**Automatic dual-spindle dicing saw for 200 mm wafers**

**Who and why**
- Chip makers and contract dicing houses that run day and night.
- It takes a cassette of taped wafers, cuts them into chips with two water-cooled blades, and returns them washed and dry, unattended.

**Must fit**
- Wafers 200 mm across, up to 0.725 mm thick.
- Film frames: 250 mm bore, 296 mm outside, 276 mm over flats, 1.2 mm thick.
- Cassettes: 25 slots at 6.35 mm, up to 10 kg full.
- Hub blades: 55.56 mm outside, 19.05 mm bore.
- Site supplies: 200 V three-phase at 30 A, air at 5.5 bar, deionised water at 3 bar, chilled water, a 100 mm exhaust duct and a floor drain.

**Targets**
- At least 10 wafers an hour with 5 mm square chips and 60 mm/s cutting feed.
- Top blade speed at least 50,000 rpm, with 1 kW per blade at top speed.
- Either blade can cut the whole wafer alone.
- Cuts within 5 µm of their lines.
- At most 1.35 m wide, 1.35 m deep and 2.0 m high, closed.
- At most 1,800 kg dry, and movable over a flat floor without a crane.

**Use and safety**
- Clean room. Nothing may rust, drip oil or build up static near a wafer.
- One person changes blades from the front without removing covers.
- Nobody can reach moving parts. Doors stay locked until everything behind them has stopped.

**Business**
- 200 machines a year. A premium product: accuracy and uptime come before price.
- We are a precision machine builder with skilled fitters. The volume won't carry press tools or injection moulds.

**Design reasoning**

**Time per wafer sets the layout**

Chips of 5 mm mean about 40 lines each way, 80 in all. A pass of 210 mm at 60 mm/s takes 3.5 s. With lift, return and index I count 5 s. If both blades cut in every pass, 40 passes take 200 s. Allowing 80 s for alignment and exchange gives 280 s, or nearly 13 wafers an hour.

So both blades must work on one line across the feed. I could set the spindles one behind the other, but their bodies are 64 mm wide. Each pass would then grow by at least 64 mm, or 1.1 s, which is 43 s a wafer and a longer bed. Facing spindles avoid that. Their price is width: a parked blade stands 245 mm from the middle and its spindle ends 294 mm further out, so each side needs 539 mm. That still fits.

Each head travels 350 mm, from 245 mm on its own side to 105 mm past the middle, so either blade covers 210 mm. A buffer stops the carriages with the blades 41 mm apart. Two neighbouring streets can't be cut together, so each blade takes its own half of the wafer.

**Keeping 5 µm**

The table feeds front to back on a T-shaped bed, and a bridge over its path carries both heads on one pair of rails. Separate columns would give each blade its own straightness to align. One linear scale with two reading heads measures both.

Bed and bridge are cast iron GJL-300. A granite bed under an iron bridge would expand about 3 µm per metre and kelvin differently. Over the 0.7 m between the bridge's legs that is 2 µm per kelvin, too much of my 5. At 200 a year a foundry pattern pays. The castings get at least 1 degree of draft, 5 mm of machining stock and cores between ribs. They are stress-relieved, then milled on a portal machine. Eight M16 screws hold the bridge, and two dowels are reamed in once it stands square to the feed.

The bed stands on four stiff mounts of 6 kN/mm on a welded steel stand. Under about 1.2 t they sink 1,200 × 9.81 / 4 / 6,000 = 0.5 mm, which their nuts take out. Soft 3 Hz springs would isolate better. But a 50 kg table moving 445 mm shifts 218 N m, and over mount rows 380 mm apart that would move such springs by nearly 3 mm. The suction cups that set frames on the table have only 2.2 mm of give. The stiff mounts move 0.05 mm.

Arms, covers and water pan hang on a separate cabinet of slotted aluminium, bolted to the stand, so their shaking reaches the blades only through the mounts, bellows, cables and hoses.

The X axis has a 750 W servo and a screw of 10 mm lead: 2π × 2.4 N m / 0.01 m, less a tenth for friction, is 1,350 N. At 600 mm/s I estimate 19 J in the moving parts. A urethane pad of 780 N/mm at each end takes that in 7 mm.

**Spindles over a flat wafer**

A ball bearing on a 26 mm journal at 50,000 rpm runs at 1.3 million mm·rpm. I wouldn't trust grease there day and night, and oil mist has no place over a wafer. So the shaft, hardened 420 stainless, floats on air in a bronze sleeve with a 15 µm gap. The built-in motor gives 0.19 N m, which at 60,000 rpm is 1.2 kW. Chilled water runs through the housing.

The blade's radius is 27.8 mm. A round 64 mm housing would hang 4.2 mm below its edge, so the housing is milled flat underneath, 25.5 mm from the axis. That leaves 2.3 mm over the chuck with a new blade. Both blades turn the same way, so the right spindle has left-hand threads at its nose.

**Holding the frame below the blade**

The wafer lies on a porous alumina plate, 198 mm across, in a stainless chuck. Suction also holds the chuck to its base: a ring from 66 to 150 mm has 14,250 mm², and at 0.08 N/mm² that is 1.1 kN. The chuck lifts off without tools, and no screw breaks its face. Four clamps hold the frame with their fingers 1.3 mm below the chuck's top, so the blades pass over. A direct-drive motor turns the table between the two cutting directions.

**One line for all handling**

Cassette, loading place and spinner stand in one row across the front, so each arm needs only one long axis and a lift. A swinging arm between loading place and spinner, 379 mm apart, would sweep 190 mm plus half a frame, 338 mm off the row. The wall to the cutting room is 168 mm away.

The lower arm draws frames from the cassette and handles clean ones. The upper arm carries the wet frame to the spinner and brings the lid for its bowl. The elevator's 235 mm covers the 152 mm between first and last slot.

**Water, dirt and static**

Wetted sheet is 304 stainless, and its weldments are passivated. A chamber encloses both heads, and its floors fall to two troughs with 42 mm drains. A hood behind the blades leads mist to the 100 mm duct. Bellows cover the X guides and, with a tray on each carriage, roof the chamber. Doors are antistatic polycarbonate, and an ioniser blows over the cassette.

**Making and fitting**

Without press tools, covers are cut and bent, mostly from 1.5 mm sheet, with drawn collars where screws need thread. The front doors are cut and bent hot over a form. Carriages and arms are milled from plate. Spindle shafts and blade mounts are turned, hardened, ground and balanced. Guides, ball screws, motors, cylinders, valves, drives and optics are bought.

The fitters start with the stand, bed and X axis, then add elevator, spinner and lower cabinet. The pan and chuck go in before the bridge closes the space above them. Heads come complete from the bench. Bulkhead, drives, arms, console, doors and covers follow. Wiring and hoses go in between these steps.

**Check against the brief**

The model that follows doesn't have the changes asked for below yet. All of them must be made before release.

- Wafers: met. A new blade stands (55.56 - 53.5) / 2 = 1.03 mm out of its hub, which leaves 0.3 mm for tape and wear.
- Frames and blades: met. The frame's 250 mm bore clears the 220 mm chuck, and the blade's 19.05 mm bore its 19.04 mm seat.
- Cassettes: to be tested. The gripper's open jaw passes only 6.35 - 4 - 2 = 0.35 mm below the next frame, so it must open less. The load is met: 10 kg weigh 98 N, and the elevator lifts 900 N.
- Output: about 13 an hour by estimate; to be tested.
- Blade speed and power: 60,000 rpm and 1.2 kW by rating. The weak spot is whirl in the air bearings, which I estimate begins near 70,000 rpm. That margin must be tested before release.
- Either blade over the whole wafer: met, 210 mm.
- Cuts within 5 µm: to be tested. The Z axes have motor encoders only; blade height sensors on the table correct for wear. The 120 mm of stainless steel from holder to blade grows 2 µm per kelvin; how steady the chilled water must be is to be worked out.
- Size: met, 1,188 × 1,179 × 1,815 mm closed, over handles and duct stubs.
- Mass: about 1,600 kg by estimate; to be weighed.
- Moving: missed so far. Four castors carry 1,000 kg each, so even two could bear the machine on an uneven floor. But their axles are drawn right under their stems, and without trail a castor doesn't steer itself. Swivel castors with trail must replace them; their height and turning room beside the feet are to be worked out, and the steering tested. A yellow plate locks the bed to the stand for transport.
- Supplies: met for current. The rated load of 4.5 kW draws 4,500 / (1.73 × 200) = 13 A, or 22 A at a power factor of 0.6. The spindles need air at 5 bar, which leaves half a bar for the filters; the flows of air, water, exhaust and drains are to be tested.
- Free of static: not met yet. Plain PVC, acetal and UHMW-PE hold the charge that rubbing gives them. So the lid of the spinner's bowl, the cassette's guides, the strip under the centring rails and the tracks of the middle door are antistatic grades, as the doors are. The bellows are still plain polyurethane and must follow. Sprayed deionised water charges wafers as well; carbon dioxide in it, or an ioniser at the spinner, is to be worked out.
- Clean, dry and free of rust: met by material for rust where water strikes, the rest is to be tested. The Z slides reach into the spray, where nickel-plated steel can rust at a scratch. They are milled from stainless steel, as the spindle holders are, which costs more. No oil is used; guides and screws are greased, and those near the water are covered. The X table is nickel-plated and the spinner's ball bush is bearing steel; both must become stainless if damp gets past their covers and seals.
- Blade change from the front: to be tested, through the middle and splash doors. The head comes 150 mm inward, the nozzle block swings back and the breakage sensor lifts. The blade is a long reach, 530 mm behind the front door.
- Locked doors: met for the blades, missed for the spinner and the axes. All four doors wait for both spindles to stop, but nothing reports to the locks that the spinner, table and arms stand still, and these can coast once their torque is cut. They need standstill signals too. Drives that can give these safely, and a relay that takes more than the two spindles' signals, are to be worked out.
- No reach to moving parts: missed so far. The covers below the sills are still to be drawn. Only magnet catches are provided for them, so they also need screws that only a tool undoes. With just a switch, they could be opened while the spinner's drive still coasts. Their outlines round the console and sills, the computer's air, and the reach from below, where the frame ends 90 mm above the floor, are to be worked out.
- Day and night: not shown. The table makes 40 × 13 × 24 = 12,480 passes a day; the life of bellows, cables and guides is to be worked out.
- Price: not costed.

design.py (build123d, millimetres) builds the pieces and their assembly, and ends with product, the parts list, where each made piece names the folder of its shop programs. Its other words: bodies: what moves as one, the first standing still; joins: how the copies of a body hold; joints: a tree, each at 0 in the pose drawn; stops: copies that meet at the end of a range; loops: pins that close a linkage; couples: gears, screws, belts and cables; springs: their two ends; order: each copy with the way it comes from, and how far; show: about six seconds of the product at work; yearly: how many are made in a year; spec: the ratings, loads, sizes and flows of such a product; drives: what moves each axis; tools: tool points with their payload; harnesses: wires and cables with their ends, holds and runs, cut to length; tolerances: datums, sizes and fits that matter, by piece. Part 1 of 10:

FILE: design.py
"""Fully automatic twin-spindle dicing saw for 200 mm wafers on film frames.

The saw's X axis (feed) runs along y, its Y axes (index) along x. Each module has its sizes, its pieces and a fit_
function, which places the copies and their screws in the order of assembly. A row of screws is stated once, in bolt():
drill() gives each piece its share of these holes, and HOLES lists them in the piece's coordinates. The harnesses, at the
end, enter their sockets, tie holes and openings in the same way.
"""
import functools
import math
from collections import defaultdict, namedtuple
from contextlib import contextmanager
from itertools import accumulate, pairwise

from build123d import *


# ---------------------------------------------------------------- main sizes
HALF_WIDTH = 590                     # over the side covers
PROFILE = 30                         # cabinet frame
POST_X, MID_POST_X = 563, 237        # centre lines of the posts
FRONT_Y, SIDE_Y, REAR_Y = 25, 395, 965
FRAME_FOOT, FRAME_TOP = 90, 1755
SHEET, PANE = 1.5, 5                 # covers; doors and windows
STAND_TOP = 285
BED_FOOT, BED_TOP = 340, 595
WAFER_Y = 210                        # line through cassette, loading place and spinner
TABLE_Y = 220
CUT_Y = 545                          # line of both spindles
SPINNER_X, CASSETTE_X = -379, 420
CHUCK_TOP, DECK_Z, RAIL_Z = 830, 835, 865
WALL_Y = (378, 380)                  # bulkhead between the handling room and the cutting room
FRAME_FLATS, FRAME_THICK = 276, 1.2  # film frame 200
BLADE_D, BLADE_BORE = 55.56, 19.05   # hub blade
BLADE_PARK, CUT_RANGE = 245, 210
X_RANGE = (WAFER_Y - TABLE_Y, CUT_Y + 110 - TABLE_Y)
Y_STROKE, Z_STROKE = BLADE_PARK + CUT_RANGE / 2, 30
Z_RANGE = (0, Z_STROKE + 1)          # a new blade meets the chuck at Z_STROKE, a worn one further down
THETA_RANGE = (-100, 280)
ELEVATOR_STROKE = 235
DRAFT, CAST_STOCK, CAST_SWELL, CAST_FILLET = 1, 5, 4, 4  # castings: degrees, machining stock, growth toward the parting, inside radius
SHOULDER = 3                         # machined edge that lines up the first rail of each pair

POST_OUT, POST_IN = POST_X + PROFILE / 2, POST_X - PROFILE / 2
FRAME_FRONT, FRAME_REAR = FRONT_Y - PROFILE / 2, REAR_Y + PROFILE / 2

# ---------------------------------------------------------------- materials and finishes
STAINLESS = ("stainless steel 304", "stainless steel")
HARD_STAINLESS = ("stainless steel 420", "stainless steel")
ALUMINIUM = ("aluminium 6061-T6", "aluminium")
BLACK_ALUMINIUM = ("aluminium 6061-T6", "black anodised aluminium")
WHITE_ALUMINIUM = ("aluminium 6061-T6", "white paint")
EXTRUSION = ("aluminium 6063-T6", "aluminium")
IRON = ("cast iron GJL-300", "#1b1d24 paint")
BRONZE = ("bronze CuSn12", "bronze")
PLATED_STEEL = ("steel C45", "nickel")
IVORY_STEEL = ("mild steel S235", "#cfc8b6 paint")
IVORY_SHEET = ("steel DC01", "#cfc8b6 paint")
YELLOW_ZINC = ("mild steel S235", "#a9a55c zinc steel")
GALVANISED = ("galvanised steel DX51D", "zinc steel")
SHEET_ALUMINIUM = ("aluminium 5052-H32", "aluminium")
SMOKED = ("PC ESD", "#a08850 clear")
CLEAR = ("PC ESD", "clear")
BLACK_ACETAL = ("acetal (POM) ESD", "black plastic")
PVC = ("PVC ESD", "#c9bdb0 plastic")
POROUS_CERAMIC = "porous alumina vacuum disc 198 x 6, glass-bonded grit 400, 40 % open pores of 20 um"

# ---------------------------------------------------------------- features
UP, DOWN, LEFT, RIGHT, FRONT, BACK = (0, 0, 1), (0, 0, -1), (-1, 0, 0), (1, 0, 0), (0, -1, 0), (0, 1, 0)
AXES = {"x": RIGHT, "y": BACK, "z": UP}
SIDES = (1, -1)
CUT = Mode.SUBTRACT
HERE = Location()
ON_END = (Align.CENTER, Align.CENTER, Align.MIN)


def pm(half, middle=0):
    return (middle - half, middle + half)


def grid(xs, ys, zs=None):
    """All points from the given values; a single value stands for itself."""
    xs, ys, zs = (v if hasattr(v, "__iter__") else (v,) for v in (xs, ys, zs))
    return [(x, y) if z is None else (x, y, z) for x in xs for y in ys for z in zs]


def polar(radius, angles, z=None):
    spots = [(radius * math.cos(math.radians(a)), radius * math.sin(math.radians(a))) for a in angles]
    return spots if z is None else [(*spot, z) for spot in spots]


def point(axis, along, u, v):
    """u and v are the two other coordinates, in the order x, y, z."""
    return {"x": (along, u, v), "y": (u, along, v), "z": (u, v, along)}[axis]


def facing(origin, z_dir, x_dir=None):
    return Plane(origin=origin, x_dir=x_dir, z_dir=z_dir).location


def block(x, y, z, mode=Mode.ADD):
    with Locations((min(x), min(y), min(z))):
        Box(*(abs(b - a) for a, b in (x, y, z)), align=Align.MIN, mode=mode)


def rod(axis, d, span, spots=((0, 0),), mode=Mode.ADD):
    with Locations(*[facing(point(axis, min(span), *spot), AXES[axis]) for spot in spots]):
        Cylinder(d / 2, abs(span[1] - span[0]), align=ON_END, mode=mode)


def bore(axis, d, span, spots=((0, 0),)):
    rod(axis, d, span, spots, CUT)


def outline(plane, corners, spots=((0, 0),)):
    """A sketch through corners (u, v) or (u, v, radius), repeated at the spots."""
    with BuildSketch() as one:
        Polygon(*[c[:2] for c in corners], align=None)
        for u, v, radius in [c for c in corners if len(c) == 3 and c[2]]:
            fillet(one.vertices().sort_by_distance((u, v, 0))[0], radius)
    with BuildSketch(plane) as sketch:
        with Locations(*spots):
            add(one.sketch)
    return sketch.sketch


def prism(axis, corners, span, mode=Mode.ADD, spots=((0, 0),)):
    plane = {"x": Plane.YZ.offset(min(span)), "y": Plane.XZ.offset(-min(span)), "z": Plane.XY.offset(min(span))}[axis]
    extrude(outline(plane, corners, spots), abs(span[1] - span[0]), dir=AXES[axis], mode=mode)


def drafted(axis, corners, start, end, mode=Mode.ADD, spots=((0, 0),), draft=DRAFT, tip=0):
    """A cast prism that narrows from start to end. tip: the radius round its end face."""
    way = Vector(AXES[axis]) * math.copysign(1, end - start)
    plane = {"x": Plane.YZ.offset(start), "y": Plane.XZ.offset(-start), "z": Plane.XY.offset(start)}[axis]
    with BuildPart(mode=Mode.PRIVATE) as form:
        face = outline(plane, corners).face()
        extrude(face if face.normal_at().dot(way) > 0 else -face, abs(end - start), taper=draft)
        if tip:
            fillet(form.faces().sort_by(Axis((0, 0, 0), way))[-1].edges(), tip)
    with Locations(*[point(axis, 0, *spot) for spot in spots]):
        add(form.part, mode=mode)


def oblong(u, v, radius=0):
    return [(u[0], v[0], radius), (u[1], v[0], radius), (u[1], v[1], radius), (u[0], v[1], radius)]


def octagon(half, corner):
    near = half - corner
    return [(near, -half), (half, -near), (half, near), (near, half), (-near, half), (-half, near), (-half, -near), (-near, -half)]


def turned(axis, profile, mode=Mode.ADD):
    """A body of revolution from (diameter, place along the axis)."""
    if axis == "z":
        revolve(outline(Plane.XZ, [(d / 2, z) for d, z in profile]), Axis.Z, mode=mode)
    else:
        revolve(outline(Plane.XZ, [(x, d / 2) for d, x in profile]), Axis.X, mode=mode)


def folded(axis, line, span, t=SHEET, radius=None):
    """Bent sheet of one section along the axis. The line is the face that lies outside at the first bend."""
    radius = radius or t
    spots = [Vector(*p) for p in line]
    runs = [(b - a).normalized() for a, b in zip(spots, spots[1:])]
    hand = math.copysign(1, runs[0].cross(runs[1]).Z)
    inward = [Vector(-run.Y, run.X) * hand for run in runs]
    near, far = [], []
    for k, spot in enumerate(spots):
        before, after = inward[max(k - 1, 0)], inward[min(k, len(runs) - 1)]
        other = spot + (before + after) * (t / (1 + before.dot(after)))
        turn = round(before.cross(after).Z * hand, 6)
        radii = (radius + t, radius) if turn > 0 else (radius, radius + t) if turn < 0 else (0, 0)
        near.append((spot.X, spot.Y, radii[0]))
        far.append((other.X, other.Y, radii[1]))
    prism(axis, near + far[::-1], span)


def tray(axis, face, way, u, v, u_flanges, v_flanges, t=SHEET):
    """A panel across the axis with flanges of the given depths (0: none) toward way, relieved at the corners."""
    relief = 2 * t + 0.3
    names = [a for a in "xyz" if a != axis]
    for name, run, edges, depths, span, ends in ((*names, u, u_flanges, v, v_flanges), (*names[::-1], v, v_flanges, u, u_flanges)):
        line = [(edges[0], face + way * depths[0])] * bool(depths[0]) + [(edges[0], face), (edges[1], face)]
        line += [(edges[1], face + way * depths[1])] * bool(depths[1])
        folded(run, [p if name < axis else p[::-1] for p in line], (span[0] + relief * bool(ends[0]), span[1] - relief * bool(ends[1])), t)


def mirrored(make):
    with BuildPart() as other:
        add(make())
        mirror(about=Plane.YZ, mode=Mode.REPLACE)
    return other.part


def bent_rod(corners, d, radius, wall=0):
    with BuildLine(mode=Mode.PRIVATE) as path:
        FilletPolyline(*corners, radius=radius)
    with BuildSketch(Plane(origin=corners[0], z_dir=Vector(corners[1]) - Vector(corners[0])), mode=Mode.PRIVATE) as section:
        Circle(d / 2)
        if wall:
            Circle(d / 2 - wall, mode=CUT)
    sweep(section.sketch, path.wire())


# ---------------------------------------------------------------- the parts list and the order of assembly
PIECES, PLACES, HOLES, SLOTS, BODY_OF = {}, defaultdict(list), defaultdict(dict), defaultdict(dict), {}
JOINS, JOINTS, LOOPS, STOPS, COUPLES, DRIVES, SPRINGS, FLOWS = [], [], [], [], [], [], [], []
STEPS, SOCKETS, TIES = [[]], defaultdict(dict), {}
SOCKET, SOCKET_WALL, TIE_MOUNT = 3, 2, 8  # height and wall of a bought unit's sockets and ports; height of a tie mount
Hole = namedtuple("Hole", "at way d depth pitch counterbore")  # pitch: 0 if it isn't tapped

# thread: pitch, clearance hole, cap head, button head, key
THREADS = {3: (0.5, 3.4, 5.5, 5.7, 2.5), 4: (0.7, 4.5, 7, 7.6, 3), 5: (0.8, 5.5, 8.5, 9.5, 4), 6: (1, 6.6, 10, 10.5, 5),
           8: (1.25, 9, 13, 14, 6), 12: (1.75, 13.5, 18, None, 10), 16: (2, 17.5, 24, None, 14)}
SCREW_LENGTHS = (4, 5, 6, 8, 10, 12, 16, 20, 25, 30, 35, 40, 45, 50, 55, 60, 65, 70, 80)
# Screws on the spindles, slides and turning tables, and all wet screws and fittings, are set with a sealing thread lock
CAP, BUTTON = ("Cap screw", "ISO4762"), ("Button screw", "ISO7380")
COLLARED = {1.5: 2.7, 2: 3.4}  # thickness of a sheet: length of a thread in it, with its drawn collar


def listed(name, facts):
    def enter(make):
        PIECES[name] = facts
        make = functools.cache(make)
        make.piece = name
        return make
    return enter


def made(name, stuff, **more):
    return listed(name, {"folder": name.lower().replace(" ", "_").replace("-", "_"), "material": stuff[0], "finish": stuff[1], **more})


def bought(name, what, finish, grams, **more):
    return listed(name, {"bought": what, "finish": finish, "grams": grams, **more})


def thread(d, pitch, start, end, male=False):
    return {"male": male, "d": d, "pitch": pitch, "from": list(start), "to": list(end)}


def numbers(vector):
    return tuple(round(c, 4) + 0.0 for c in vector)


def moved(at, spot):
    return numbers(Vector(spot).transform(Matrix(at.wrapped.Transformation())))


def aimed(at, way):
    return numbers(Vector(way).transform(Matrix(at.wrapped.Transformation())) - at.position)


def copy_of(name, at=HERE, body="frame"):
    PLACES[name].append(at)
    BODY_OF[last(name)] = body
    return last(name)


def last(name):
    return name if name in BODY_OF else f"{name}-{len(PLACES[name])}"


def step(names, way=UP, travel=60, path=None):
    STEPS[-1].append({"put": list(names), **({"path": path} if path else {"from": list(way), "travel": travel})})


def put(name, *places, body="frame", way=UP, **more):
    """Copies of one piece, which come from the side way in one step."""
    names = [copy_of(name, at, body) for at in places or (HERE,)]
    step(names, way, **more)
    return names


def put_unit(parts, at=HERE, way=UP, **more):
    """The parts of one bought unit, {piece: body}."""
    names = [copy_of(name, at, body) for name, body in parts.items()]
    step(names, way, **more)
    return names


@contextmanager
def group(name, way=UP, **more):
    STEPS.append([])
    yield
    steps = STEPS.pop()
    STEPS[-1].append({"group": name, "steps": steps})
    step(["@" + name], way, **more)


def join(kind, names, *others):
    for name in [names] if isinstance(names, str) else names:
        JOINS.extend([last(name), last(other), kind] for other in others)


def place_of(name):
    piece, _, number = name.rpartition("-")
    return PLACES[piece][int(number) - 1]


def nearest(name, spot):
    if name in BODY_OF:
        return name
    spot, places = Vector(spot), PLACES[name]
    return f"{name}-{min(range(len(places), 0, -1), key=lambda k: round((places[k - 1].position - spot).length, 3))}"


def note_hole(name, start, way, d, depth, pitch=0, counterbore=None):
    piece, back = name.rpartition("-")[0], place_of(name).inverse()
    hole = Hole(moved(back, start), aimed(back, way), d, round(depth, 2), pitch, counterbore)
    key = (*(round(c, 2) for c in hole.at), *hole.way, d)
    if pitch and "bought" in PIECES[piece] and key not in HOLES[piece]:
        end = numbers(Vector(hole.at) + Vector(hole.way) * depth)
        PIECES[piece].setdefault("threads", []).append(thread(d, pitch, hole.at, end))
    HOLES[piece].setdefault(key, hole)


def note_slot(name, at, *size):
    """A milled slot along x of at, under its face: length, width, depth."""
    at = place_of(name).inverse() * at
    SLOTS[name.rpartition("-")[0]][numbers(at.position)] = (at, *size)


def screw_in(name, into, *places, depth=None, **more):
    """Bought parts whose own thread points to -z, and the tapped holes that take them."""
    stud, names = PIECES[name]["threads"][0], []
    for at in places:
        target = nearest(into, at.position)
        note_hole(target, at.position, aimed(at, DOWN), stud["d"], depth or math.ceil(3 * stud["pitch"] - stud["to"][2]), stud["pitch"])
        names += put(name, at, body=BODY_OF[target], way=aimed(at, UP), **{"travel": 25, **more})
    return names


def bolt(d, way, spots, grip, through, into, at=HERE, head=CAP, sunk=0, bite=None, wall=None, gap=0, room=None, aside=()):
    """A row of screws that point along way. The spots lie on the face of into, and grip is the thickness over that
    face, of which a counterbore takes sunk. bite: the most that may go in; wall: into is tapped through so thick a wall.
    room: how far back the screws start; aside: the further moves that lead from there into the open."""
    pitch, clearance, cap, button, _ = THREADS[d]
    length = max(n for n in SCREW_LENGTHS if n <= grip - sunk + (bite or 2 * d))
    screw = f"{head[0]} M{d}x{length}"
    PIECES.setdefault(screw, {"bought": f"{head[1]} M{d}x{length}", "finish": "stainless steel"})
    way, names = Vector(aimed(at, way)), []
    for spot in (Vector(moved(at, s)) for s in spots):
        for piece in [through] if isinstance(through, str) else through:
            counterbore = (math.ceil((cap if head == CAP else button) + 0.9), sunk) if sunk else None
            note_hole(nearest(piece, spot), spot - way * grip, way, clearance, grip, counterbore=counterbore)
        target = nearest(into, spot)
        note_hole(target, spot + way * gap, way, d, wall or math.ceil(length - grip + sunk + 3 * pitch), pitch)
        names.append(copy_of(screw, facing(spot - way * (grip - sunk), -way), BODY_OF[target]))
    room = room or length + sunk + 1
    step(names, numbers(-way), room, aside and [numbers(-way * room), *(aimed(at, move) for move in aside)])
    return names


def collars(piece, t):
    """A drawn collar behind each tapped hole of a sheet so thick."""
    for hole in HOLES[piece].values():
        if hole.pitch:
            with Locations(facing(hole.at, hole.way)):
                Cylinder((hole.d + t) / 2, hole.depth, align=ON_END)


def drill(piece):
    """The holes of all screws that pass through the piece or go into it, its slots and its sockets."""
    for at, wide, high in SOCKETS[piece].values():
        for inset, foot, mode in ((0, -1, Mode.ADD), (2 * SOCKET_WALL, SOCKET - 2, CUT)):
            with Locations(at * Pos(0, 0, foot)):
                if high:
                    Box(wide - inset, high - inset, SOCKET - foot, align=ON_END, mode=mode)
                else:
                    Cylinder((wide - inset) / 2, SOCKET - foot, align=ON_END, mode=mode)
    drills = [Solid.make_cylinder(size[0] / 2, size[1], Plane(origin=hole.at, z_dir=hole.way))
              for hole in HOLES[piece].values() for size in ((hole.d, hole.depth), hole.counterbore) if size]
    if drills:
        add(drills, mode=CUT)
    for at, length, width, depth in SLOTS[piece].values():
        with BuildSketch(Plane(at)) as slot:
            SlotOverall(length, width)
        extrude(slot.sketch, depth, dir=aimed(at, DOWN), mode=CUT)


def joint(name, kind, on, moves, at, axis, travel=None, **more):
    JOINTS.append({"name": name, "type": kind, "on": on, "moves": moves, "at": list(at), "axis": list(axis),
                   **({"range": list(travel)} if travel else {}), **more})


def stop(name, value, first, second):
    STOPS.append({"joint": name, "at": value, "between": [last(first), last(second)]})


def drive(name, by, rated, peak, speed, brake=False):
    DRIVES.append({"joint": name, "by": list(by), "rated": rated, "peak": peak, "speed": speed, "brake": brake})


def flow(medium, bar, at, inlet, outlet, clear):
    FLOWS.append({"of": medium, "bar": bar, "in": moved(at, inlet), "out": moved(at, outlet), "bore": clear})


def copies(make):
    return [at * make() for at in PLACES[make.piece]]


def screws(head, d, length):
    return [at * make_screw(head, d, length) for at in PLACES[f"{head[0]} M{d}x{length}"]]


# ---------------------------------------------------------------- standard parts
@functools.cache
def make_screw(head, d, length):
    _, _, cap, button, key = THREADS[d]
    high = d if head == CAP else 0.55 * d
    crown = [(cap, 0), (cap, 0.9 * d), (0.9 * cap, d)] if head == CAP else [(button, 0), (button, 0.1 * d), (0.8 * button, 0.35 * d), (d, high)]
    with BuildPart() as screw:
        turned("z", [(0, -length), (d, -length), (d, 0), *crown, (0, high)])
        with BuildSketch(Plane.XY.offset(high)):
            RegularPolygon(key / 2 * (1 if head == CAP else 0.8), 6, major_radius=False)
        extrude(amount=-0.55 * high, mode=CUT)
    return screw.part


def stud(d, pitch, length):
    return [thread(d, pitch, (0, 0, 0), (0, 0, -length), True)]


def hexagon(across, span):
    prism("z", polar(across / math.sqrt(3), range(0, 360, 60)), span)


def dowel(d, length):
    with BuildPart() as pin:
        rod("z", d, (0, length))
        chamfer(pin.edges().filter_by(GeomType.CIRCLE), 0.1 * d)
    return pin.part


def o_ring(inside, cord):
    with BuildPart() as ring:
        Torus((inside + cord) / 2, cord / 2)
    return ring.part


BRUSH_THREAD = (8, 1, 8)


def brush(tip):
    d, _, length = BRUSH_THREAD
    with BuildPart() as holder:
        turned("z", [(0, tip), (4, tip), (4, tip + 4), (5.5, tip + 4), (5.5, -length), (d, -length), (d, 0), (12, 0), (12, 6), (0, 6)])
        block(pm(0.6), pm(6), (4, 6), CUT)
    return holder.part


M5_PORT, FITTING = (5, 0.8, 4), 17  # thread, pitch, length; height of a push-in fitting


def push_in_fitting(port, tube):
    d, _, length = port
    with BuildPart() as fitting:
        turned("z", [(0.55 * d, -length), (d, -length), (d, 0), (tube + 3.5, 0), (tube + 3.5, FITTING - 3), (tube + 2, FITTING - 3),
                     (tube + 2, FITTING - 1), (tube + 4, FITTING - 1), (tube + 4, FITTING), (0.55 * d, FITTING)])
        hexagon(max(tube + 4, round(d + 3)), (0, 6))
        bore("z", 0.55 * d, (0, 6))
        bore("z", tube, (4, FITTING))
    return fitting.part


@bought("Fitting M5 6", "push-in fitting M5 for tube 6", "nickel", 4, threads=stud(*M5_PORT))
def make_fitting_m5_6():
    return push_in_fitting(M5_PORT, 6)


Guide = namedtuple("Guide", "rail_w rail_h top block_w block_l across along block_screw bite rail_screw pitch sunk")
GUIDES = {25: Guide(23, 22, 40, 48, 84, 35, 35, 6, 8, 6, 60, 9), 20: Guide(20, 17.5, 30, 44, 77, 32, 36, 5, 7, 5, 60, 7.5),
          15: Guide(15, 15, 28, 34, 40, 26, 0, 4, 6, 4, 60, 6), 12: Guide(12, 8, 13, 27, 45, 20, 20, 3, 3.5, 3, 25, 4)}
RAIL_END = 20  # to the first hole, at least


def rail_section(g, play=0.0):
    half, groove, deep = g.rail_w / 2 + play, 0.7 * g.rail_h, 0.12 * g.rail_h
    side = [(half, 0), (half, groove - deep), (half - deep, groove), (half, groove + deep), (half, g.rail_h + play)]
    return side + [(-y, z) for y, z in side[::-1]]


def guide_rail(name, size, length):
    with BuildPart() as rail:
        prism("x", rail_section(GUIDES[size]), pm(length / 2))
        drill(name)
    return rail.part


def guide_block(size):
    g = GUIDES[size]
    with BuildPart() as runner:
        block(pm(0.35 * g.block_l), pm(g.block_w / 2), (g.rail_h / 4, g.top))
        block(pm(g.block_l / 2), pm(g.block_w / 2 - 0.5), (g.rail_h / 4, g.top - 1))  # end caps with wipers
        prism("x", rail_section(g, 0.03), pm(g.block_l / 2), CUT)
        if size > 12:
            rod("x", 5, (g.block_l / 2, g.block_l / 2 + 6), [(0, g.top - 6)])  # grease nipple
        drill(f"Guide block {size}")
    return runner.part


@bought("Guide block 25", "profile rail guide size 25", "steel", 510)
def make_guide_block_25():
    return guide_block(25)


@bought("Guide block 20", "profile rail guide size 20", "steel", 300)
def make_guide_block_20():
    return guide_block(20)


@bought("Guide block 15", "profile rail guide size 15, short blocks", "steel", 180)
def make_guide_block_15():
    return guide_block(15)


@bought("Guide block 12", "miniature profile rail guide size 12", "stainless steel", 54)
def make_guide_block_12():
    return guide_block(12)


def fit_guide(rail, size, length, at, base, runners, sheet=0, **more):
    """A rail along x of at, with blocks at (x, body). sheet: the base is a sheet so thick, and the rail the kind that is tapped from below,
    with a screw in every fourth hole under a light door. Gives the tapped holes in the blocks' tops, by body."""
    g, tops = GUIDES[size], defaultdict(list)
    bar = put(rail, at, body=BODY_OF[last(base)], way=aimed(at, UP))
    count = int((length - 2 * RAIL_END) // g.pitch) + 1
    spots = grid([g.pitch * (k - (count - 1) / 2) for k in range(count)], 0, 0)
    if sheet:
        for spot in spots:
            note_hole(bar[0], moved(at, spot), aimed(at, UP), g.rail_screw + 1, g.rail_h, THREADS[g.rail_screw + 1][0])
        bolt(g.rail_screw + 1, UP, spots[::4], sheet, last(base), bar[0], at, BUTTON, bite=g.rail_h - 2, wall=g.rail_h)
    else:
        bolt(g.rail_screw, DOWN, spots, g.rail_h, bar, last(base), at, sunk=g.sunk, **more)
    for x, body in sorted(runners):
        put(f"Guide block {size}", at * Pos(x, 0, 0), body=body, path=[aimed(at, (length / 2 - x + g.block_l / 2 + 1, 0, 0)), aimed(at, (0, 0, 60))])
        tops[body] += [moved(at, spot) for spot in grid(pm(g.along / 2, x) if g.along else x, pm(g.across / 2), g.top)]
    return tops


Motor = namedtuple("Motor", "side pitch screw pilot shaft")
FRAME_80, FRAME_60, FRAME_42 = Motor(80, 63.6, 5, 70, 16), Motor(60, 50, 4, 36, 8), Motor(42, 31, 3, 22, 5)
MOTOR_FLANGE, MOTOR_SHAFT = 8, 24


def motor_case(name, m, length):
    """Flange face at x = 0, body toward -x."""
    corner = round(m.side - m.pitch + 1.45 * m.screw, 1)
    with BuildPart() as case:
        prism("x", oblong(pm(m.side / 2), pm(m.side / 2), 3), (-MOTOR_FLANGE, 0))
        prism("x", [(*c, 0.15 * m.side) for c in octagon(m.side / 2, corner)], (-length, -MOTOR_FLANGE))
        chamfer(case.faces().sort_by(Axis.X)[0].edges(), 2)
        bore("x", 0.07 * m.side, (-length, 3 - length), polar(0.36 * m.side, range(45, 360, 90)))  # screws of the end cover
        rod("x", m.pilot - 0.05, (0, 2))
        bore("x", m.shaft + 0.06, (-30, 2))
        bore("x", m.shaft + 6.06, (-20.03, -9.97))
        drill(name)
    return case.part


def motor_shaft(m, length=MOTOR_SHAFT):
    with BuildPart() as shaft:
        rod("x", m.shaft, (-29, length))
        rod("x", m.shaft + 6, (-20, -10))
    return shaft.part


def bolt_motor(m, motor, plate, at, thick, **more):
    """The smallest frame is tapped in its face; the others have plain holes in their flange."""
    spots = grid(0, pm(m.pitch / 2), pm(m.pitch / 2))
    if m is FRAME_42:
        bolt(m.screw, LEFT, spots, thick, plate, motor, at, BUTTON, bite=4, aside=[(0, 0, 2 * m.side)])
    else:
        bolt(m.screw, RIGHT, spots, MOTOR_FLANGE, motor, plate, at, bite=thick - 1, wall=thick, **more)


# Twin-rod air cylinders: the end plate's face is z = 0, and the rods run out toward -z.
Twin = namedtuple("Twin", "bore rod apart wide thick plate dead")
TWIN_6, TWIN_10 = Twin(6, 4, 20, 37, 16, 6, 22), Twin(10, 6, 22, 46, 17, 8, 55)
TWIN_20, TWIN_25 = Twin(20, 10, 30, 64, 25, 12, 70), Twin(25, 12, 36, 80, 30, 12, 72)


def twin_body(name, c, stroke):
    start, rods = c.plate + 0.5, grid(pm(c.apart / 2), 0)
    gland = start + 0.4 * c.dead
    with BuildPart() as barrel:
        prism("z", oblong(pm(c.wide / 2), pm(c.thick / 2), 2), (start, c.plate + c.dead + stroke))
        bore("z", c.rod + 0.06, (start, gland), rods)
        bore("z", c.bore, (gland, gland + 0.3 * c.dead + stroke), rods)
        drill(name)
    return barrel.part


def twin_rods(name, c, stroke):
    piston, rods = c.plate + 0.5 + 0.4 * c.dead + stroke, grid(pm(c.apart / 2), 0)
    with BuildPart() as slide:
        prism("z", oblong(pm(c.wide / 2 - 1), pm(c.thick / 2 - 1), 2), (0, c.plate))
        rod("z", c.rod, (c.plate, piston), rods)
        rod("z", c.bore - 0.06, (piston, piston + 0.3 * c.dead), rods)
        drill(name)
    return slide.part


def twin_mounts(c, stroke, side):
    return grid(0, side * c.thick / 2, (c.plate + 0.25 * c.dead, c.plate + 0.8 * c.dead + stroke))


def twin_axis(name, parts, at, stroke, newtons, speed, locked=False, **more):
    joint(name, "slide", BODY_OF[parts[0]], BODY_OF[parts[1]], numbers(at.position), aimed(at, DOWN), (0, stroke), **more)
    drive(name, parts, newtons, newtons, speed, brake=locked)
    for end in (0, stroke):
        stop(name, end, *parts[::-1])


# ---------------------------------------------------------------- ball screw drives
# Origin: on the screw's axis at the motor's flange; x along the screw, z away from the base.
# high: axis over the base; under: axis to the underside of the carriage; wide, cap: the bearing blocks.
Feed = namedtuple("Feed", "d journal high under wide cap nut flange flats circle angles screw motor")
FEED_20 = Feed(20, 15, 28, 44, 70, 20, 36, 58, 44, 47, (20, 160, 200, 340), 5, FRAME_80)
FEED_16 = Feed(16, 12, 25, 21, 60, 18, 28, 48, 32, 38, (0, 180), 5, FRAME_60)
FEED_12 = Feed(12, 10, 22, 20, 60, 17, 24, 40, 28, 32, (0, 180), 4, FRAME_42)
MOTOR_PLATE, COUPLING, FIXED_BEARING, TAIL, NUT_HOUSING, NUT_FLANGE = 12, (13, 38), (45, 70), 20, 42, 6
# Under each nut housing a buffer runs in a slot of the base, whose ends stop the axis. A sensor in the base finds home.
HOUSING_GAP, BUFFER_D, BUFFER, OVERTRAVEL, SENSOR_THREAD = 4, 14, 10, 2, (8, 1, 26)
# The X axis holds 19 J at full speed. Its nut housing has a solid lug, and each end of the bed's pocket a pad that takes this in 7 mm, at 5.4 kN.
STOP_LUG, STOP_POCKET, STOP_PAD = (36, 20), (48, 17), (36, 25, 18)  # wide, high; wide, deep; wide, long, high


def ball_screw(f, length, tail=True):
    end = [(f.d, length - TAIL), (f.journal, length - TAIL), (f.journal, length)] if tail else [(f.d, length)]
    with BuildPart() as shaft:
        turned("x", [(0, MOTOR_SHAFT + 2), (f.journal - 2, MOTOR_SHAFT + 2), (f.journal - 2, COUPLING[1] + 1), (f.journal, COUPLING[1] + 1),
                     (f.journal, FIXED_BEARING[1]), (f.d, FIXED_BEARING[1]), *end, (0, length)])
    return shaft.part


def ball_nut(name, f):
    with BuildPart() as nut:
        rod("x", f.flange, (-NUT_HOUSING / 2 - NUT_FLANGE, -NUT_HOUSING / 2))
        block(pm(NUT_HOUSING), pm(f.flange), pm(f.flats / 2), Mode.INTERSECT)
        rod("x", f.nut - 0.04, (-NUT_HOUSING / 2, NUT_HOUSING / 2 - 4))
        bore("x", f.d + 0.1, pm(NUT_HOUSING))
        drill(name)
    return nut.part


def nut_housing(f):
    half, foot, lug = f.flange / 2 + 2, HOUSING_GAP - f.high, STOP_LUG[0] / 2
    side = [(lug, foot - STOP_LUG[1]), (lug, foot, 5.5)] * (f is FEED_20) + [(half, foot), (half, f.under)]
    with BuildPart() as housing:
        prism("x", side + [(-y, *rest) for y, *rest in side[::-1]], pm(NUT_HOUSING / 2))
        bore("x", f.nut, pm(NUT_HOUSING / 2))
        chamfer(housing.edges().filter_by(GeomType.CIRCLE), 0.5)
        drill(f"Nut housing {f.d}")
    return housing.part


def motor_plate(f):
    half = f.motor.side / 2
    with BuildPart() as plate:
        prism("x", oblong(pm(half + 15), (-max(f.high + 12, half), half), 3), (0, MOTOR_PLATE))
        turned("x", [(0, 0), (f.motor.pilot + 1, 0), (f.motor.pilot, 0.5), (f.motor.pilot, MOTOR_PLATE), (0, MOTOR_PLATE)], CUT)
        drill(f"Motor plate {f.motor.side}")
    return plate.part


def bearing_block(name, f, span):
    with BuildPart() as housing:
        block(span, pm(f.wide / 2), (-f.high, f.cap))
        bore("x", f.journal + 8.06, span)
        bore("x", f.journal + 14.06, (span[0] + 5.97, span[1] - 5.97))
        drill(name)
    return housing.part


def bearing_ring(f, span, lock_nut=0):
    with BuildPart() as ring:
        rod("x", f.journal + 8, (span[0] - lock_nut, span[1]))
        rod("x", f.journal + 14, (span[0] + 6, span[1] - 6))
        bore("x", f.journal, (span[0] - lock_nut, span[1]))
    return ring.part


def coupling(first, second):
    middle = sum(COUPLING) / 2
    with BuildPart() as hub:
        rod("x", max(first, second) + 13, COUPLING)
        bore("x", first, (COUPLING[0], middle))
        bore("x", second, (middle, COUPLING[1]))
    return hub.part


@made("Nut housing 20", ALUMINIUM)
def make_nut_housing_20():
    return nut_housing(FEED_20)


@made("Motor plate 80", BLACK_ALUMINIUM)
def make_motor_plate_80():
    return motor_plate(FEED_20)


@bought("Fixed bearing block 15", "fixed support unit BK15, paired angular bearings and lock nut", "blackened steel", 600)
def make_fixed_bearing_block_15():
    return bearing_block("Fixed bearing block 15", FEED_20, FIXED_BEARING)


@bought("Fixed bearing ring 15", "fixed support unit BK15, paired angular bearings and lock nut", "steel", 75)
def make_fixed_bearing_ring_15():
    return bearing_ring(FEED_20, FIXED_BEARING, 6)


@bought("Tail bearing block 15", "floating support unit BF15, ball bearing", "blackened steel", 470)
def make_tail_bearing_block_15():
    return bearing_block("Tail bearing block 15", FEED_20, (-TAIL, 0))


@bought("Tail bearing ring 15", "floating support unit BF15, ball bearing", "steel", 45)
def make_tail_bearing_ring_15():
    return bearing_ring(FEED_20, (-TAIL, 0))


@bought("Coupling 20", "clamp-type disc coupling 16 x 13", "aluminium", 40)
def make_coupling_20():
    return coupling(FEED_20.motor.shaft, FEED_20.journal - 2)


@made("Nut housing 16", ALUMINIUM)
def make_nut_housing_16():
    return nut_housing(FEED_16)


@made("Motor plate 60", BLACK_ALUMINIUM)
def make_motor_plate_60():
    return motor_plate(FEED_16)


@bought("Fixed bearing block 12", "fixed support unit BK12, paired angular bearings and lock nut", "blackened steel", 410)
def make_fixed_bearing_block_12():
    return bearing_block("Fixed bearing block 12", FEED_16, FIXED_BEARING)


@bought("Fixed bearing ring 12", "fixed support unit BK12, paired angular bearings and lock nut", "steel", 60)
def make_fixed_bearing_ring_12():
    return bearing_ring(FEED_16, FIXED_BEARING, 6)


@bought("Tail bearing block 12", "floating support unit BF12, ball bearing", "blackened steel", 280)
def make_tail_bearing_block_12():
    return bearing_block("Tail bearing block 12", FEED_16, (-TAIL, 0))


@bought("Tail bearing ring 12", "floating support unit BF12, ball bearing", "steel", 36)
def make_tail_bearing_ring_12():
    return bearing_ring(FEED_16, (-TAIL, 0))


@bought("Coupling 16", "clamp-type disc coupling 8 x 10", "aluminium", 32)
def make_coupling_16():
    return coupling(FEED_16.motor.shaft, FEED_16.journal - 2)


@made("Nut housing 12", ALUMINIUM)
def make_nut_housing_12():
    return nut_housing(FEED_12)


@made("Motor plate 42", BLACK_ALUMINIUM)
def make_motor_plate_42():
    return motor_plate(FEED_12)


@bought("Fixed bearing block 10", "fixed support unit BK10, paired angular bearings and lock nut", "blackened steel", 380)
def make_fixed_bearing_block_10():
    return bearing_block("Fixed bearing block 10", FEED_12, FIXED_BEARING)


@bought("Fixed bearing ring 10", "fixed support unit BK10, paired angular bearings and lock nut", "steel", 50)
def make_fixed_bearing_ring_10():
    return bearing_ring(FEED_12, FIXED_BEARING, 6)


@bought("Coupling 12", "clamp-type disc coupling 5 x 8", "aluminium", 24)
def make_coupling_12():
    return coupling(FEED_12.motor.shaft, FEED_12.journal - 2)


@bought("Stop buffer", "stop pin 14 x 10 with a urethane sleeve and an M5 stud", "#c98a2b plastic", 7, threads=stud(5, 0.8, 8))
def make_stop_buffer():
    with BuildPart() as pin:
        turned("z", [(0, -8), (5, -8), (5, 0), (BUFFER_D, 0), (BUFFER_D, BUFFER - 1), (BUFFER_D - 2, BUFFER), (0, BUFFER)])
        prism("z", polar(2.3, range(0, 360, 60)), (BUFFER - 4, BUFFER), CUT)
    return pin.part


@bought("Stop pad", "buffer block 36 x 25 x 18, cast urethane 90 Shore A, 780 N/mm", "#c98a2b plastic", 20, material="rubber PU")
def make_stop_pad():
    with BuildPart() as pad:
        Box(*STOP_PAD, align=ON_END)
    return pad.part


@bought("Home sensor", "flush inductive sensor M8, 2 mm on all metals, 24 V 0.3 W", "stainless steel", 8, threads=stud(*SENSOR_THREAD))
def make_home_sensor():
    d, _, length = SENSOR_THREAD
    with BuildPart() as sensor:
        rod("z", d, (-length, HOUSING_GAP - 1))
        hexagon(12, (0, HOUSING_GAP - 1.5))
    return sensor.part


def fit_feed(axis, name, f, length, at, nut_x, base, body, lead, travel, home=None, wall=None, tail=True, room=None, turn=0):
    """Screw, nut, bearings, motor, stops and home sensor of one axis. travel, home: along the screw from the nut; wall: the base
    at the sensor; turn: of the motor about its shaft. Gives the motor's copies and the tapped holes in the nut housing's top."""
    fixed, rotor, base = BODY_OF[last(base)], f"{axis} screw", last(base)
    out, motor_side, far_side, at_nut = aimed(at, UP), aimed(at, LEFT), aimed(at, RIGHT), at * Pos(nut_x, 0, 0)
    bearings = [("Fixed", at, motor_side, sum(FIXED_BEARING) / 2)] + [("Tail", at * Pos(length, 0, 0), far_side, -TAIL / 2)] * tail
    beside = f.nut / 2 + 5
    if home is not None:
        seat, tapped = at_nut * Pos(home, beside, -f.high), min(wall, SENSOR_THREAD[2] + 3)
        screw_in("Home sensor", base, seat, depth=tapped)
        if wall > tapped:
            note_hole(base, seat.position, aimed(at, DOWN), SENSOR_THREAD[0] - SENSOR_THREAD[1], wall)  # for its lead
    with group(f"{axis} screw set", out, travel=70):
        screw, nut = copy_of(f"{name} ball screw", at, rotor), copy_of(f"{name} ball nut", at_nut, body)
        step([screw, nut])
        housing, = put(f"Nut housing {f.d}", at_nut, body=body, way=far_side)
        bolt(f.screw, RIGHT, [(-NUT_HOUSING / 2, *p) for p in polar(f.circle / 2, f.angles)], NUT_FLANGE, nut, housing, at_nut)
        if f is not FEED_20:
            screw_in("Stop buffer", housing, at_nut * facing((0, -beside, HOUSING_GAP - f.high), DOWN))
            note_slot(base, at_nut * Pos(sum(travel) / 2, -beside, -f.high), travel[1] - travel[0] + BUFFER_D + 2 * OVERTRAVEL, BUFFER_D + 2,
                      BUFFER - HOUSING_GAP + 1)
        for kind, place, way, _ in bearings:
            ring = put_unit({f"{kind} bearing block {f.journal}": fixed, f"{kind} bearing ring {f.journal}": rotor}, place, way)[1]
            join("press", ring, screw)  # a close fit, with the block's own lock nut or circlip behind it
        hub, = put(f"Coupling {f.d}", at, body=rotor, way=motor_side)
    for kind, place, _, x in bearings:
        bolt(6, DOWN, grid(x, pm(f.wide / 2 - 7), -f.high), f.high + f.cap, last(f"{kind} bearing block {f.journal}"), base, place,
             sunk=max(7, f.high + f.cap - 36), bite=10)
    plate, = put(f"Motor plate {f.motor.side}", at, body=fixed, way=motor_side, travel=14)
    bolt(5, RIGHT, grid(MOTOR_PLATE, pm(f.motor.side / 2 + 8), -f.high - 6), MOTOR_PLATE, plate, base, at, sunk=5.5)
    motor = put_unit({f"{name} motor": fixed, f"{name} motor shaft": rotor}, at * Rot(turn, 0, 0), motor_side)
    bolt_motor(f.motor, motor[0], plate, at, MOTOR_PLATE, room=room)
    join("clamp", hub, screw, motor[1])
    joint(rotor, "hinge", fixed, rotor, numbers(at.position), far_side)
    COUPLES.append({"follows": rotor, "drive": axis, "ratio": 360 / lead, "between": [screw, nut], "unit": True})
    return motor, [moved(at_nut, spot) for spot in grid(pm(15) if f is FEED_20 else 0, pm(beside), f.under)]


# ---------------------------------------------------------------- stand, computer and bed
TUBE_W, TUBE_H, TUBE_WALL = 80, 40, 5
STAND_X, STAND_FRONT, STAND_REAR, STAND_FOOT = 522, 75, 940, 80
RING_TOP = STAND_FOOT + TUBE_H
STAND_ROWS = (STAND_FRONT + TUBE_W / 2, 520, STAND_REAR - TUBE_W / 2)  # front beams and the two bearers
CENTRE_POST_X, LINTEL_END, LINTEL_TOP = 3, 50, 330
SIDE_BEAM_X, MIDDLE_BEAM_Y = STAND_X - TUBE_W / 2, 430
FOOT_X, CASTOR_X, PAD, FOOT_THREAD = 495, 400, 15, (20, 2.5)
OUTRIGGER_X, OUTRIGGER = 415, 16
BED_X, BED_FRONT, BED_REAR, BED_WALL = 460, 467, 940, 40  # the wide part
NOSE_X, NOSE_FOOT, CHANNEL_X, CHANNEL_Z = 105, 400, 58, 565
ISOLATORS = grid(pm(486), STAND_ROWS[1:])
BED_DECK, BED_RIB, WAYS_END = 578, 35, 815
X_MOTOR_Y, X_MOTOR_LENGTH, X_SCREW_Z, X_SCREW = 135, 119, 612, 670
X_NUT_Y, X_PAD_Z = TABLE_Y + 80, X_SCREW_Z - FEED_20.high - STOP_POCKET[1]
X_PADS_Y = [X_NUT_Y + end + side * ((NUT_HOUSING + STOP_PAD[1]) / 2 + OVERTRAVEL) for end, side in zip(X_RANGE, (-1, 1))]
COMPUTER_X, COMPUTER_Y, COMPUTER_Z = (-442, -58), (99, 470), (144, 284)
COMPUTER_MID = sum(COMPUTER_X) / 2


def stand_tube(name, length, shut=True):
    """Box section lying flat along x, about its middle."""
    with BuildPart() as tube:
        prism("x", oblong(pm(TUBE_W / 2), pm(TUBE_H / 2), TUBE_WALL + 1), pm(length / 2))
        prism("x", oblong(pm(TUBE_W / 2 - TUBE_WALL), pm(TUBE_H / 2 - TUBE_WALL), 1), pm(length / 2), CUT)
        if shut:
            bore("y", 5, (0, TUBE_W / 2))  # vent for welding
        drill(name)
    return tube.part


@made("Stand cross beam", IVORY_STEEL)
def make_stand_cross_beam():
    with BuildPart() as beam:
        add(stand_tube("Stand cross beam", 2 * STAND_X, shut=False))
        bore("z", 22, (-TUBE_H / 2, 0), grid(pm(FOOT_X), 0))  # room for the feet's studs
    return beam.part


@made("Stand side beam", IVORY_STEEL)
def make_stand_side_beam():
    return stand_tube("Stand side beam", STAND_REAR - STAND_FRONT - 2 * TUBE_W)


@made("Stand middle beam", IVORY_STEEL)
def make_stand_middle_beam():
    return stand_tube("Stand middle beam", 2 * (STAND_X - TUBE_W))


@made("Stand post", IVORY_STEEL)
def make_stand_post():
    return stand_tube("Stand post", STAND_TOP - TUBE_H - RING_TOP)


@made("Stand tall post", IVORY_STEEL)
def make_stand_tall_post():
    return stand_tube("Stand tall post", LINTEL_TOP - TUBE_H - RING_TOP)


@made("Stand bearer", IVORY_STEEL)
def make_stand_bearer():
    return stand_tube("Stand bearer", 2 * STAND_X, shut=False)


@made("Stand front beam", IVORY_STEEL)
def make_stand_front_beam():
    return stand_tube("Stand front beam", STAND_X - CENTRE_POST_X - TUBE_H / 2, shut=False)


@made("Stand lintel", IVORY_STEEL)
def make_stand_lintel():
    return stand_tube("Stand lintel", STAND_X + LINTEL_END, shut=False)


@made("Stand tie", IVORY_STEEL)
def make_stand_tie():
    return stand_tube("Stand tie", STAND_ROWS[1] - STAND_ROWS[0] - TUBE_W)


@made("Foot pad", IVORY_STEEL)
def make_foot_pad():
    with BuildPart() as pad:
        prism("z", oblong((CASTOR_X - FOOT_X - 45, 25), pm(34), 5), (-PAD, 0))
        drill("Foot pad")
    return pad.part


@made("Outrigger", IVORY_STEEL)
def make_outrigger():
    with BuildPart() as tab:
        block(pm(30), (-PROFILE / 2 + 2, STAND_FRONT - FRONT_Y), (-OUTRIGGER, 0))
        block(pm(30), (PROFILE / 2 + 1, STAND_FRONT - FRONT_Y), (0, 20))
        drill("Outrigger")
    return tab.part


@made("Rear outrigger", IVORY_STEEL)
def make_rear_outrigger():
    with BuildPart() as tab:
        block(pm(30), (STAND_REAR - REAR_Y, PROFILE / 2 - 2), (-OUTRIGGER, 0))
        block(pm(30), (STAND_REAR - REAR_Y, -PROFILE / 2 - 1), (0, 20))
        drill("Rear outrigger")
    return tab.part


@made("Lock lug", IVORY_STEEL)
def make_lock_lug():
    with BuildPart() as lug:
        block(pm(45), (0, 25), (0, NOSE_FOOT - LINTEL_TOP - 5))
        drill("Lock lug")
    return lug.part


@made("Shipping lock", YELLOW_ZINC)
def make_shipping_lock():
    """Ties the bed to the stand for transport. It is taken off at installation, so that the bed floats on its isolators."""
    with BuildPart() as plate:
        prism("y", oblong(pm(48), (-50, 56), 3), (-5, 0))
        drill("Shipping lock")
    return plate.part


@bought("Levelling foot", "levelling foot M20, pad 80", "zinc steel", 620, threads=[thread(*FOOT_THREAD, (0, 0, 32), (0, 0, 100), True)])
def make_levelling_foot():
    with BuildPart() as foot:
        turned("z", [(0, 0), (80, 0), (80, 8), (36, 18), (20, 18), (20, 100), (0, 100)])
        with BuildSketch(Plane.XY.offset(18)):
            RegularPolygon(15, 6, major_radius=False)
        extrude(amount=14)
    return foot.part


CASTOR = "low twin-wheel machine castor 55 x 76 with M20 stem, cast polyamide on needle rollers, 1000 kg"
CASTOR_D, CASTOR_HALF, CASTOR_AXLE = 55, 38, [(0, -33.5)]


@bought("Castor", CASTOR, "zinc steel", 720, threads=[thread(*FOOT_THREAD, (0, 0, 0), (0, 0, PAD - 1), True)])
def make_castor():
    with BuildPart() as fork:
        prism("z", oblong(pm(30), pm(CASTOR_HALF + 6), 5), (-5, 0))
        rod("z", FOOT_THREAD[0], (0, PAD - 1))
        for side in SIDES:
            prism("y", [(-24, -5), (24, -5), (13, -48, 6), (-13, -48, 6)], (side * CASTOR_HALF, side * (CASTOR_HALF + 6)))
        rod("y", 18, pm(CASTOR_HALF), CASTOR_AXLE)
    return fork.part


@bought("Castor wheel", CASTOR, "black plastic", 230)
def make_castor_wheel():
    with BuildPart() as wheel:
        for side in SIDES:
            rod("y", CASTOR_D, (side * 0.5, side * (CASTOR_HALF - 0.1)), CASTOR_AXLE)
        fillet(wheel.edges().filter_by(GeomType.CIRCLE), 2)
        rod("y", 28, pm(1), CASTOR_AXLE)
        bore("y", 18.1, pm(CASTOR_HALF), CASTOR_AXLE)
    return wheel.part


@made("Computer tray", YELLOW_ZINC)
def make_computer_tray():
    with BuildPart() as shelf:
        left, right = COMPUTER_X[0] - 30, COMPUTER_X[1] + 26
        folded("y", [(left, 14), (left, 0), (right, 0), (right, 14)], (42, COMPUTER_Y[1]), 2)
        drill("Computer tray")
    return shelf.part


@bought("Computer", "industrial computer with motion and vision cards, 200 V 300 W", "#bdb8a8 paint", 12000)
def make_computer():
    with BuildPart() as case:
        block(COMPUTER_X, COMPUTER_Y, COMPUTER_Z)
        for edge, side in zip(COMPUTER_X, (-1, 1)):
            prism("y", [(edge - side * 15, COMPUTER_Z[0]), (edge, COMPUTER_Z[0]), (edge, RING_TOP + 5), (edge + side * 20, RING_TOP + 5),
                        (edge + side * 20, RING_TOP + 2), (edge - side * 15, RING_TOP + 2)], COMPUTER_Y)
        drill("Computer")
    return case.part


GRILLE_DEPTH, GRILLE_HOLE, GRILLE_PITCH = 12, 25, 31


@made("Filter grille", IVORY_SHEET)
def make_filter_grille():
    columns = [COMPUTER_MID + side * (23 + GRILLE_PITCH * k) for side in SIDES for k in range(5)]
    front = COMPUTER_Y[0] - GRILLE_DEPTH
    with BuildPart() as grille:
        tray("y", front, 1, COMPUTER_X, COMPUTER_Z, (GRILLE_DEPTH,) * 2, (GRILLE_DEPTH,) * 2)
        prism("y", oblong(pm(GRILLE_HOLE / 2), pm(GRILLE_HOLE / 2), 2), (front, front + SHEET), CUT,
              grid(columns, [sum(COMPUTER_Z) / 2 + GRILLE_PITCH * k for k in (-1, 0, 1)]))
        for x in (COMPUTER_MID, *pm(168, COMPUTER_MID)):  # seams beside the two fields
            block(pm(SHEET / 2, x), (front, front + SHEET), pm(50, sum(COMPUTER_Z) / 2), CUT)
        drill("Filter grille")
    return grille.part

@bought("Air filter", "framed dust filter 376 x 132 x 10.5", "#6d6a5c plastic", 90)
def make_air_filter():
    with BuildPart() as mat:
        block((COMPUTER_X[0] + 4, COMPUTER_X[1] - 4), (COMPUTER_Y[0] - GRILLE_DEPTH + SHEET, COMPUTER_Y[0]), (COMPUTER_Z[0] + 4, COMPUTER_Z[1] - 4))
        drill("Air filter")
    return mat.part


@bought("Isolator", "levelling machine mount 70 x 55 with a bonded damping pad, M12, 600 kg, 6 kN/mm, height set +-4 by its ring nut", "black paint", 980,
        threads=stud(12, 1.75, 16))
def make_isolator():
    """As it stands under load. It sinks 0.5; its ring nut then brings the chuck to its height under the centring rails"""
    high = BED_FOOT - STAND_TOP
    with BuildPart() as mount:
        turned("z", [(0, -16), (12, -16), (12, 0), (68, 0), (68, 4), (64, 4), (64, 12), (68, 12), (68, 18), (48, 18), (48, 24), (68, 24), (68, 38),
                     (56, 38), (56, high - 6), (68, high - 6), (68, high), (0, high)])
        bore("z", 7, (24, 38), polar(34, range(0, 360, 60)))  # for a hook spanner
        drill("Isolator")
    return mount.part


def bed_cells():
    """Outlines and places of the rooms between the ribs."""
    wide, deep = (2 * (BED_X - BED_WALL) - 4 * BED_RIB) / 5, (BED_REAR - BED_FRONT - 2 * BED_WALL - BED_RIB) / 2
    spots = grid([k * (wide + BED_RIB) for k in range(-2, 3)], pm((deep + BED_RIB) / 2, (BED_FRONT + BED_REAR) / 2))
    return [(oblong(pm(wide / 2), pm(deep / 2), 25), spots), (oblong(pm(NOSE_X - BED_WALL), pm(75), 25), grid(0, (195, 380)))]


def bed_cores(start, mode):
    for corners, spots in bed_cells():
        drafted("z", corners, BED_FOOT, BED_DECK - BED_WALL - 10, mode, spots, tip=15)
        prism("z", corners, (start, BED_FOOT), mode, spots)


def bed_outside():
    """The bed as the sand gives it, with stock on its pads. The mould parts at the underside of the nose."""
    side, front, rear, nose, tip = BED_X + CAST_SWELL, BED_FRONT - CAST_SWELL, BED_REAR + CAST_SWELL, NOSE_X + CAST_SWELL, STAND_FRONT - CAST_SWELL - CAST_STOCK
    seat_x, seat_y = CASSETTE_X - COLUMN_X, front - CAST_STOCK
    wide = [(seat_x - 15, front + 8, 10), (seat_x, seat_y, 10), (side, seat_y, 12), (side, rear, 12), (-side, rear, 12), (-side, front + 8, 12)]
    point_of_t = [(-220, front + 8, 40), (-nose, 330, 60), (-nose, tip, 12), (nose, tip, 12), (nose, 330, 60), (220, front + 8, 40)]
    lug, top, channel = ISOLATORS[-1][0] + 38, BED_TOP + CAST_STOCK, CHANNEL_X - CAST_STOCK
    with BuildPart(mode=Mode.PRIVATE) as bed:
        block(pm(lug), (0, rear + 20), (NOSE_FOOT, BED_DECK))
        drafted("z", oblong(pm(nose + CAST_SWELL), (tip - 10, WAYS_END), 10), BED_DECK, top + SHOULDER, draft=3)
        for x in ((LEG_X[0], side + 10), (-side - 10, -LEG_X[0])):
            drafted("z", oblong(x, (BRIDGE_FOOT_Y[0], rear + 10), 12), BED_DECK, top, draft=3)
        fillet(bed.faces().filter_by_position(Axis.Z, BED_DECK - 0.1, BED_DECK + 0.1)[0].inner_wires().edges(), CAST_FILLET)
        drafted("z", wide + point_of_t, NOSE_FOOT, top + 10, Mode.INTERSECT)
        drafted("z", wide, NOSE_FOOT, BED_FOOT + CAST_STOCK, tip=5)
        drafted("z", oblong(pm(lug), pm(34), 12), NOSE_FOOT, BED_FOOT + CAST_STOCK, spots=grid(0, STAND_ROWS[1:]))
        drafted("z", oblong(pm(36), pm(32), 12), BED_FOOT + CAST_STOCK, BED_FOOT - CAST_STOCK, spots=ISOLATORS, draft=5)
        drafted("z", oblong(pm(channel), (0, rear), 10), top + SHOULDER, X_SCREW_Z - FEED_20.high + CAST_STOCK, CUT, draft=3, tip=CAST_FILLET)
        drafted("z", oblong(pm(channel), (0, X_MOTOR_Y + MOTOR_PLATE - CAST_STOCK), 10), top + SHOULDER, CHANNEL_Z + CAST_STOCK, CUT,
                draft=3, tip=CAST_FILLET)
    return bed.part


def bed_faces():
    """What is milled off: (the way that the new face looks, x, y, z)."""
    over, ways, edge = BED_TOP + 20, (0, WAYS_END + 10), -X_RAIL_X - GUIDES[25].rail_w / 2
    return [(DOWN, pm(STAND_X + 20), (BED_FRONT, BED_REAR), (BED_FOOT - 20, BED_FOOT)),  # feet
            (FRONT, pm(NOSE_X + 20), (0, STAND_FRONT), (NOSE_FOOT - 10, over)),
            (FRONT, (CASSETTE_X - COLUMN_X - 20, BED_X + 20), (BED_FRONT - 20, BED_FRONT), (BED_FOOT, over)),  # seat of the elevator
            (UP, pm(NOSE_X + 20), ways, (BED_TOP + SHOULDER, over)),
            (UP, (edge, NOSE_X + 20), ways, (BED_TOP, over)),  # seats of the X rails
            (UP, pm(CHANNEL_X + 3), ways, (X_SCREW_Z - FEED_20.high, over)),  # seats of the screw's bearings
            *[(UP, (side * (LEG_X[0] - 20), side * (BED_X + 20)), (BRIDGE_FOOT_Y[0] - 10, BED_REAR + 10), (BED_TOP, over)) for side in SIDES]]


def motor_pocket():
    return oblong(pm(CHANNEL_X + 3), (0, X_MOTOR_Y + MOTOR_PLATE), 6)


def stop_pocket():
    return oblong(pm(STOP_POCKET[0] / 2), (X_PADS_Y[0] - STOP_PAD[1] / 2, X_PADS_Y[1] + STOP_PAD[1] / 2), 6)


@made("Bed", IRON)
def make_bed():
    """T-shaped casting, ribbed from below, with the X guide's seats on both sides of the screw's channel."""
    with BuildPart() as bed:
        add(bed_outside())
        bed_cores(BED_FOOT - CAST_STOCK, CUT)
        for _, *room in bed_faces():
            block(*room, CUT)
        prism("z", motor_pocket(), (CHANNEL_Z, BED_TOP), CUT)
        prism("z", stop_pocket(), (X_PAD_Z, BED_TOP), CUT)
        for side in SIDES:
            bore("x", 50, (side * (BED_X - BED_WALL - 10), side * (BED_X + 10)), [(y, 450) for _, y in bed_cells()[0][1][:2]])  # for lifting bars
        drill("Bed")
    return bed.part
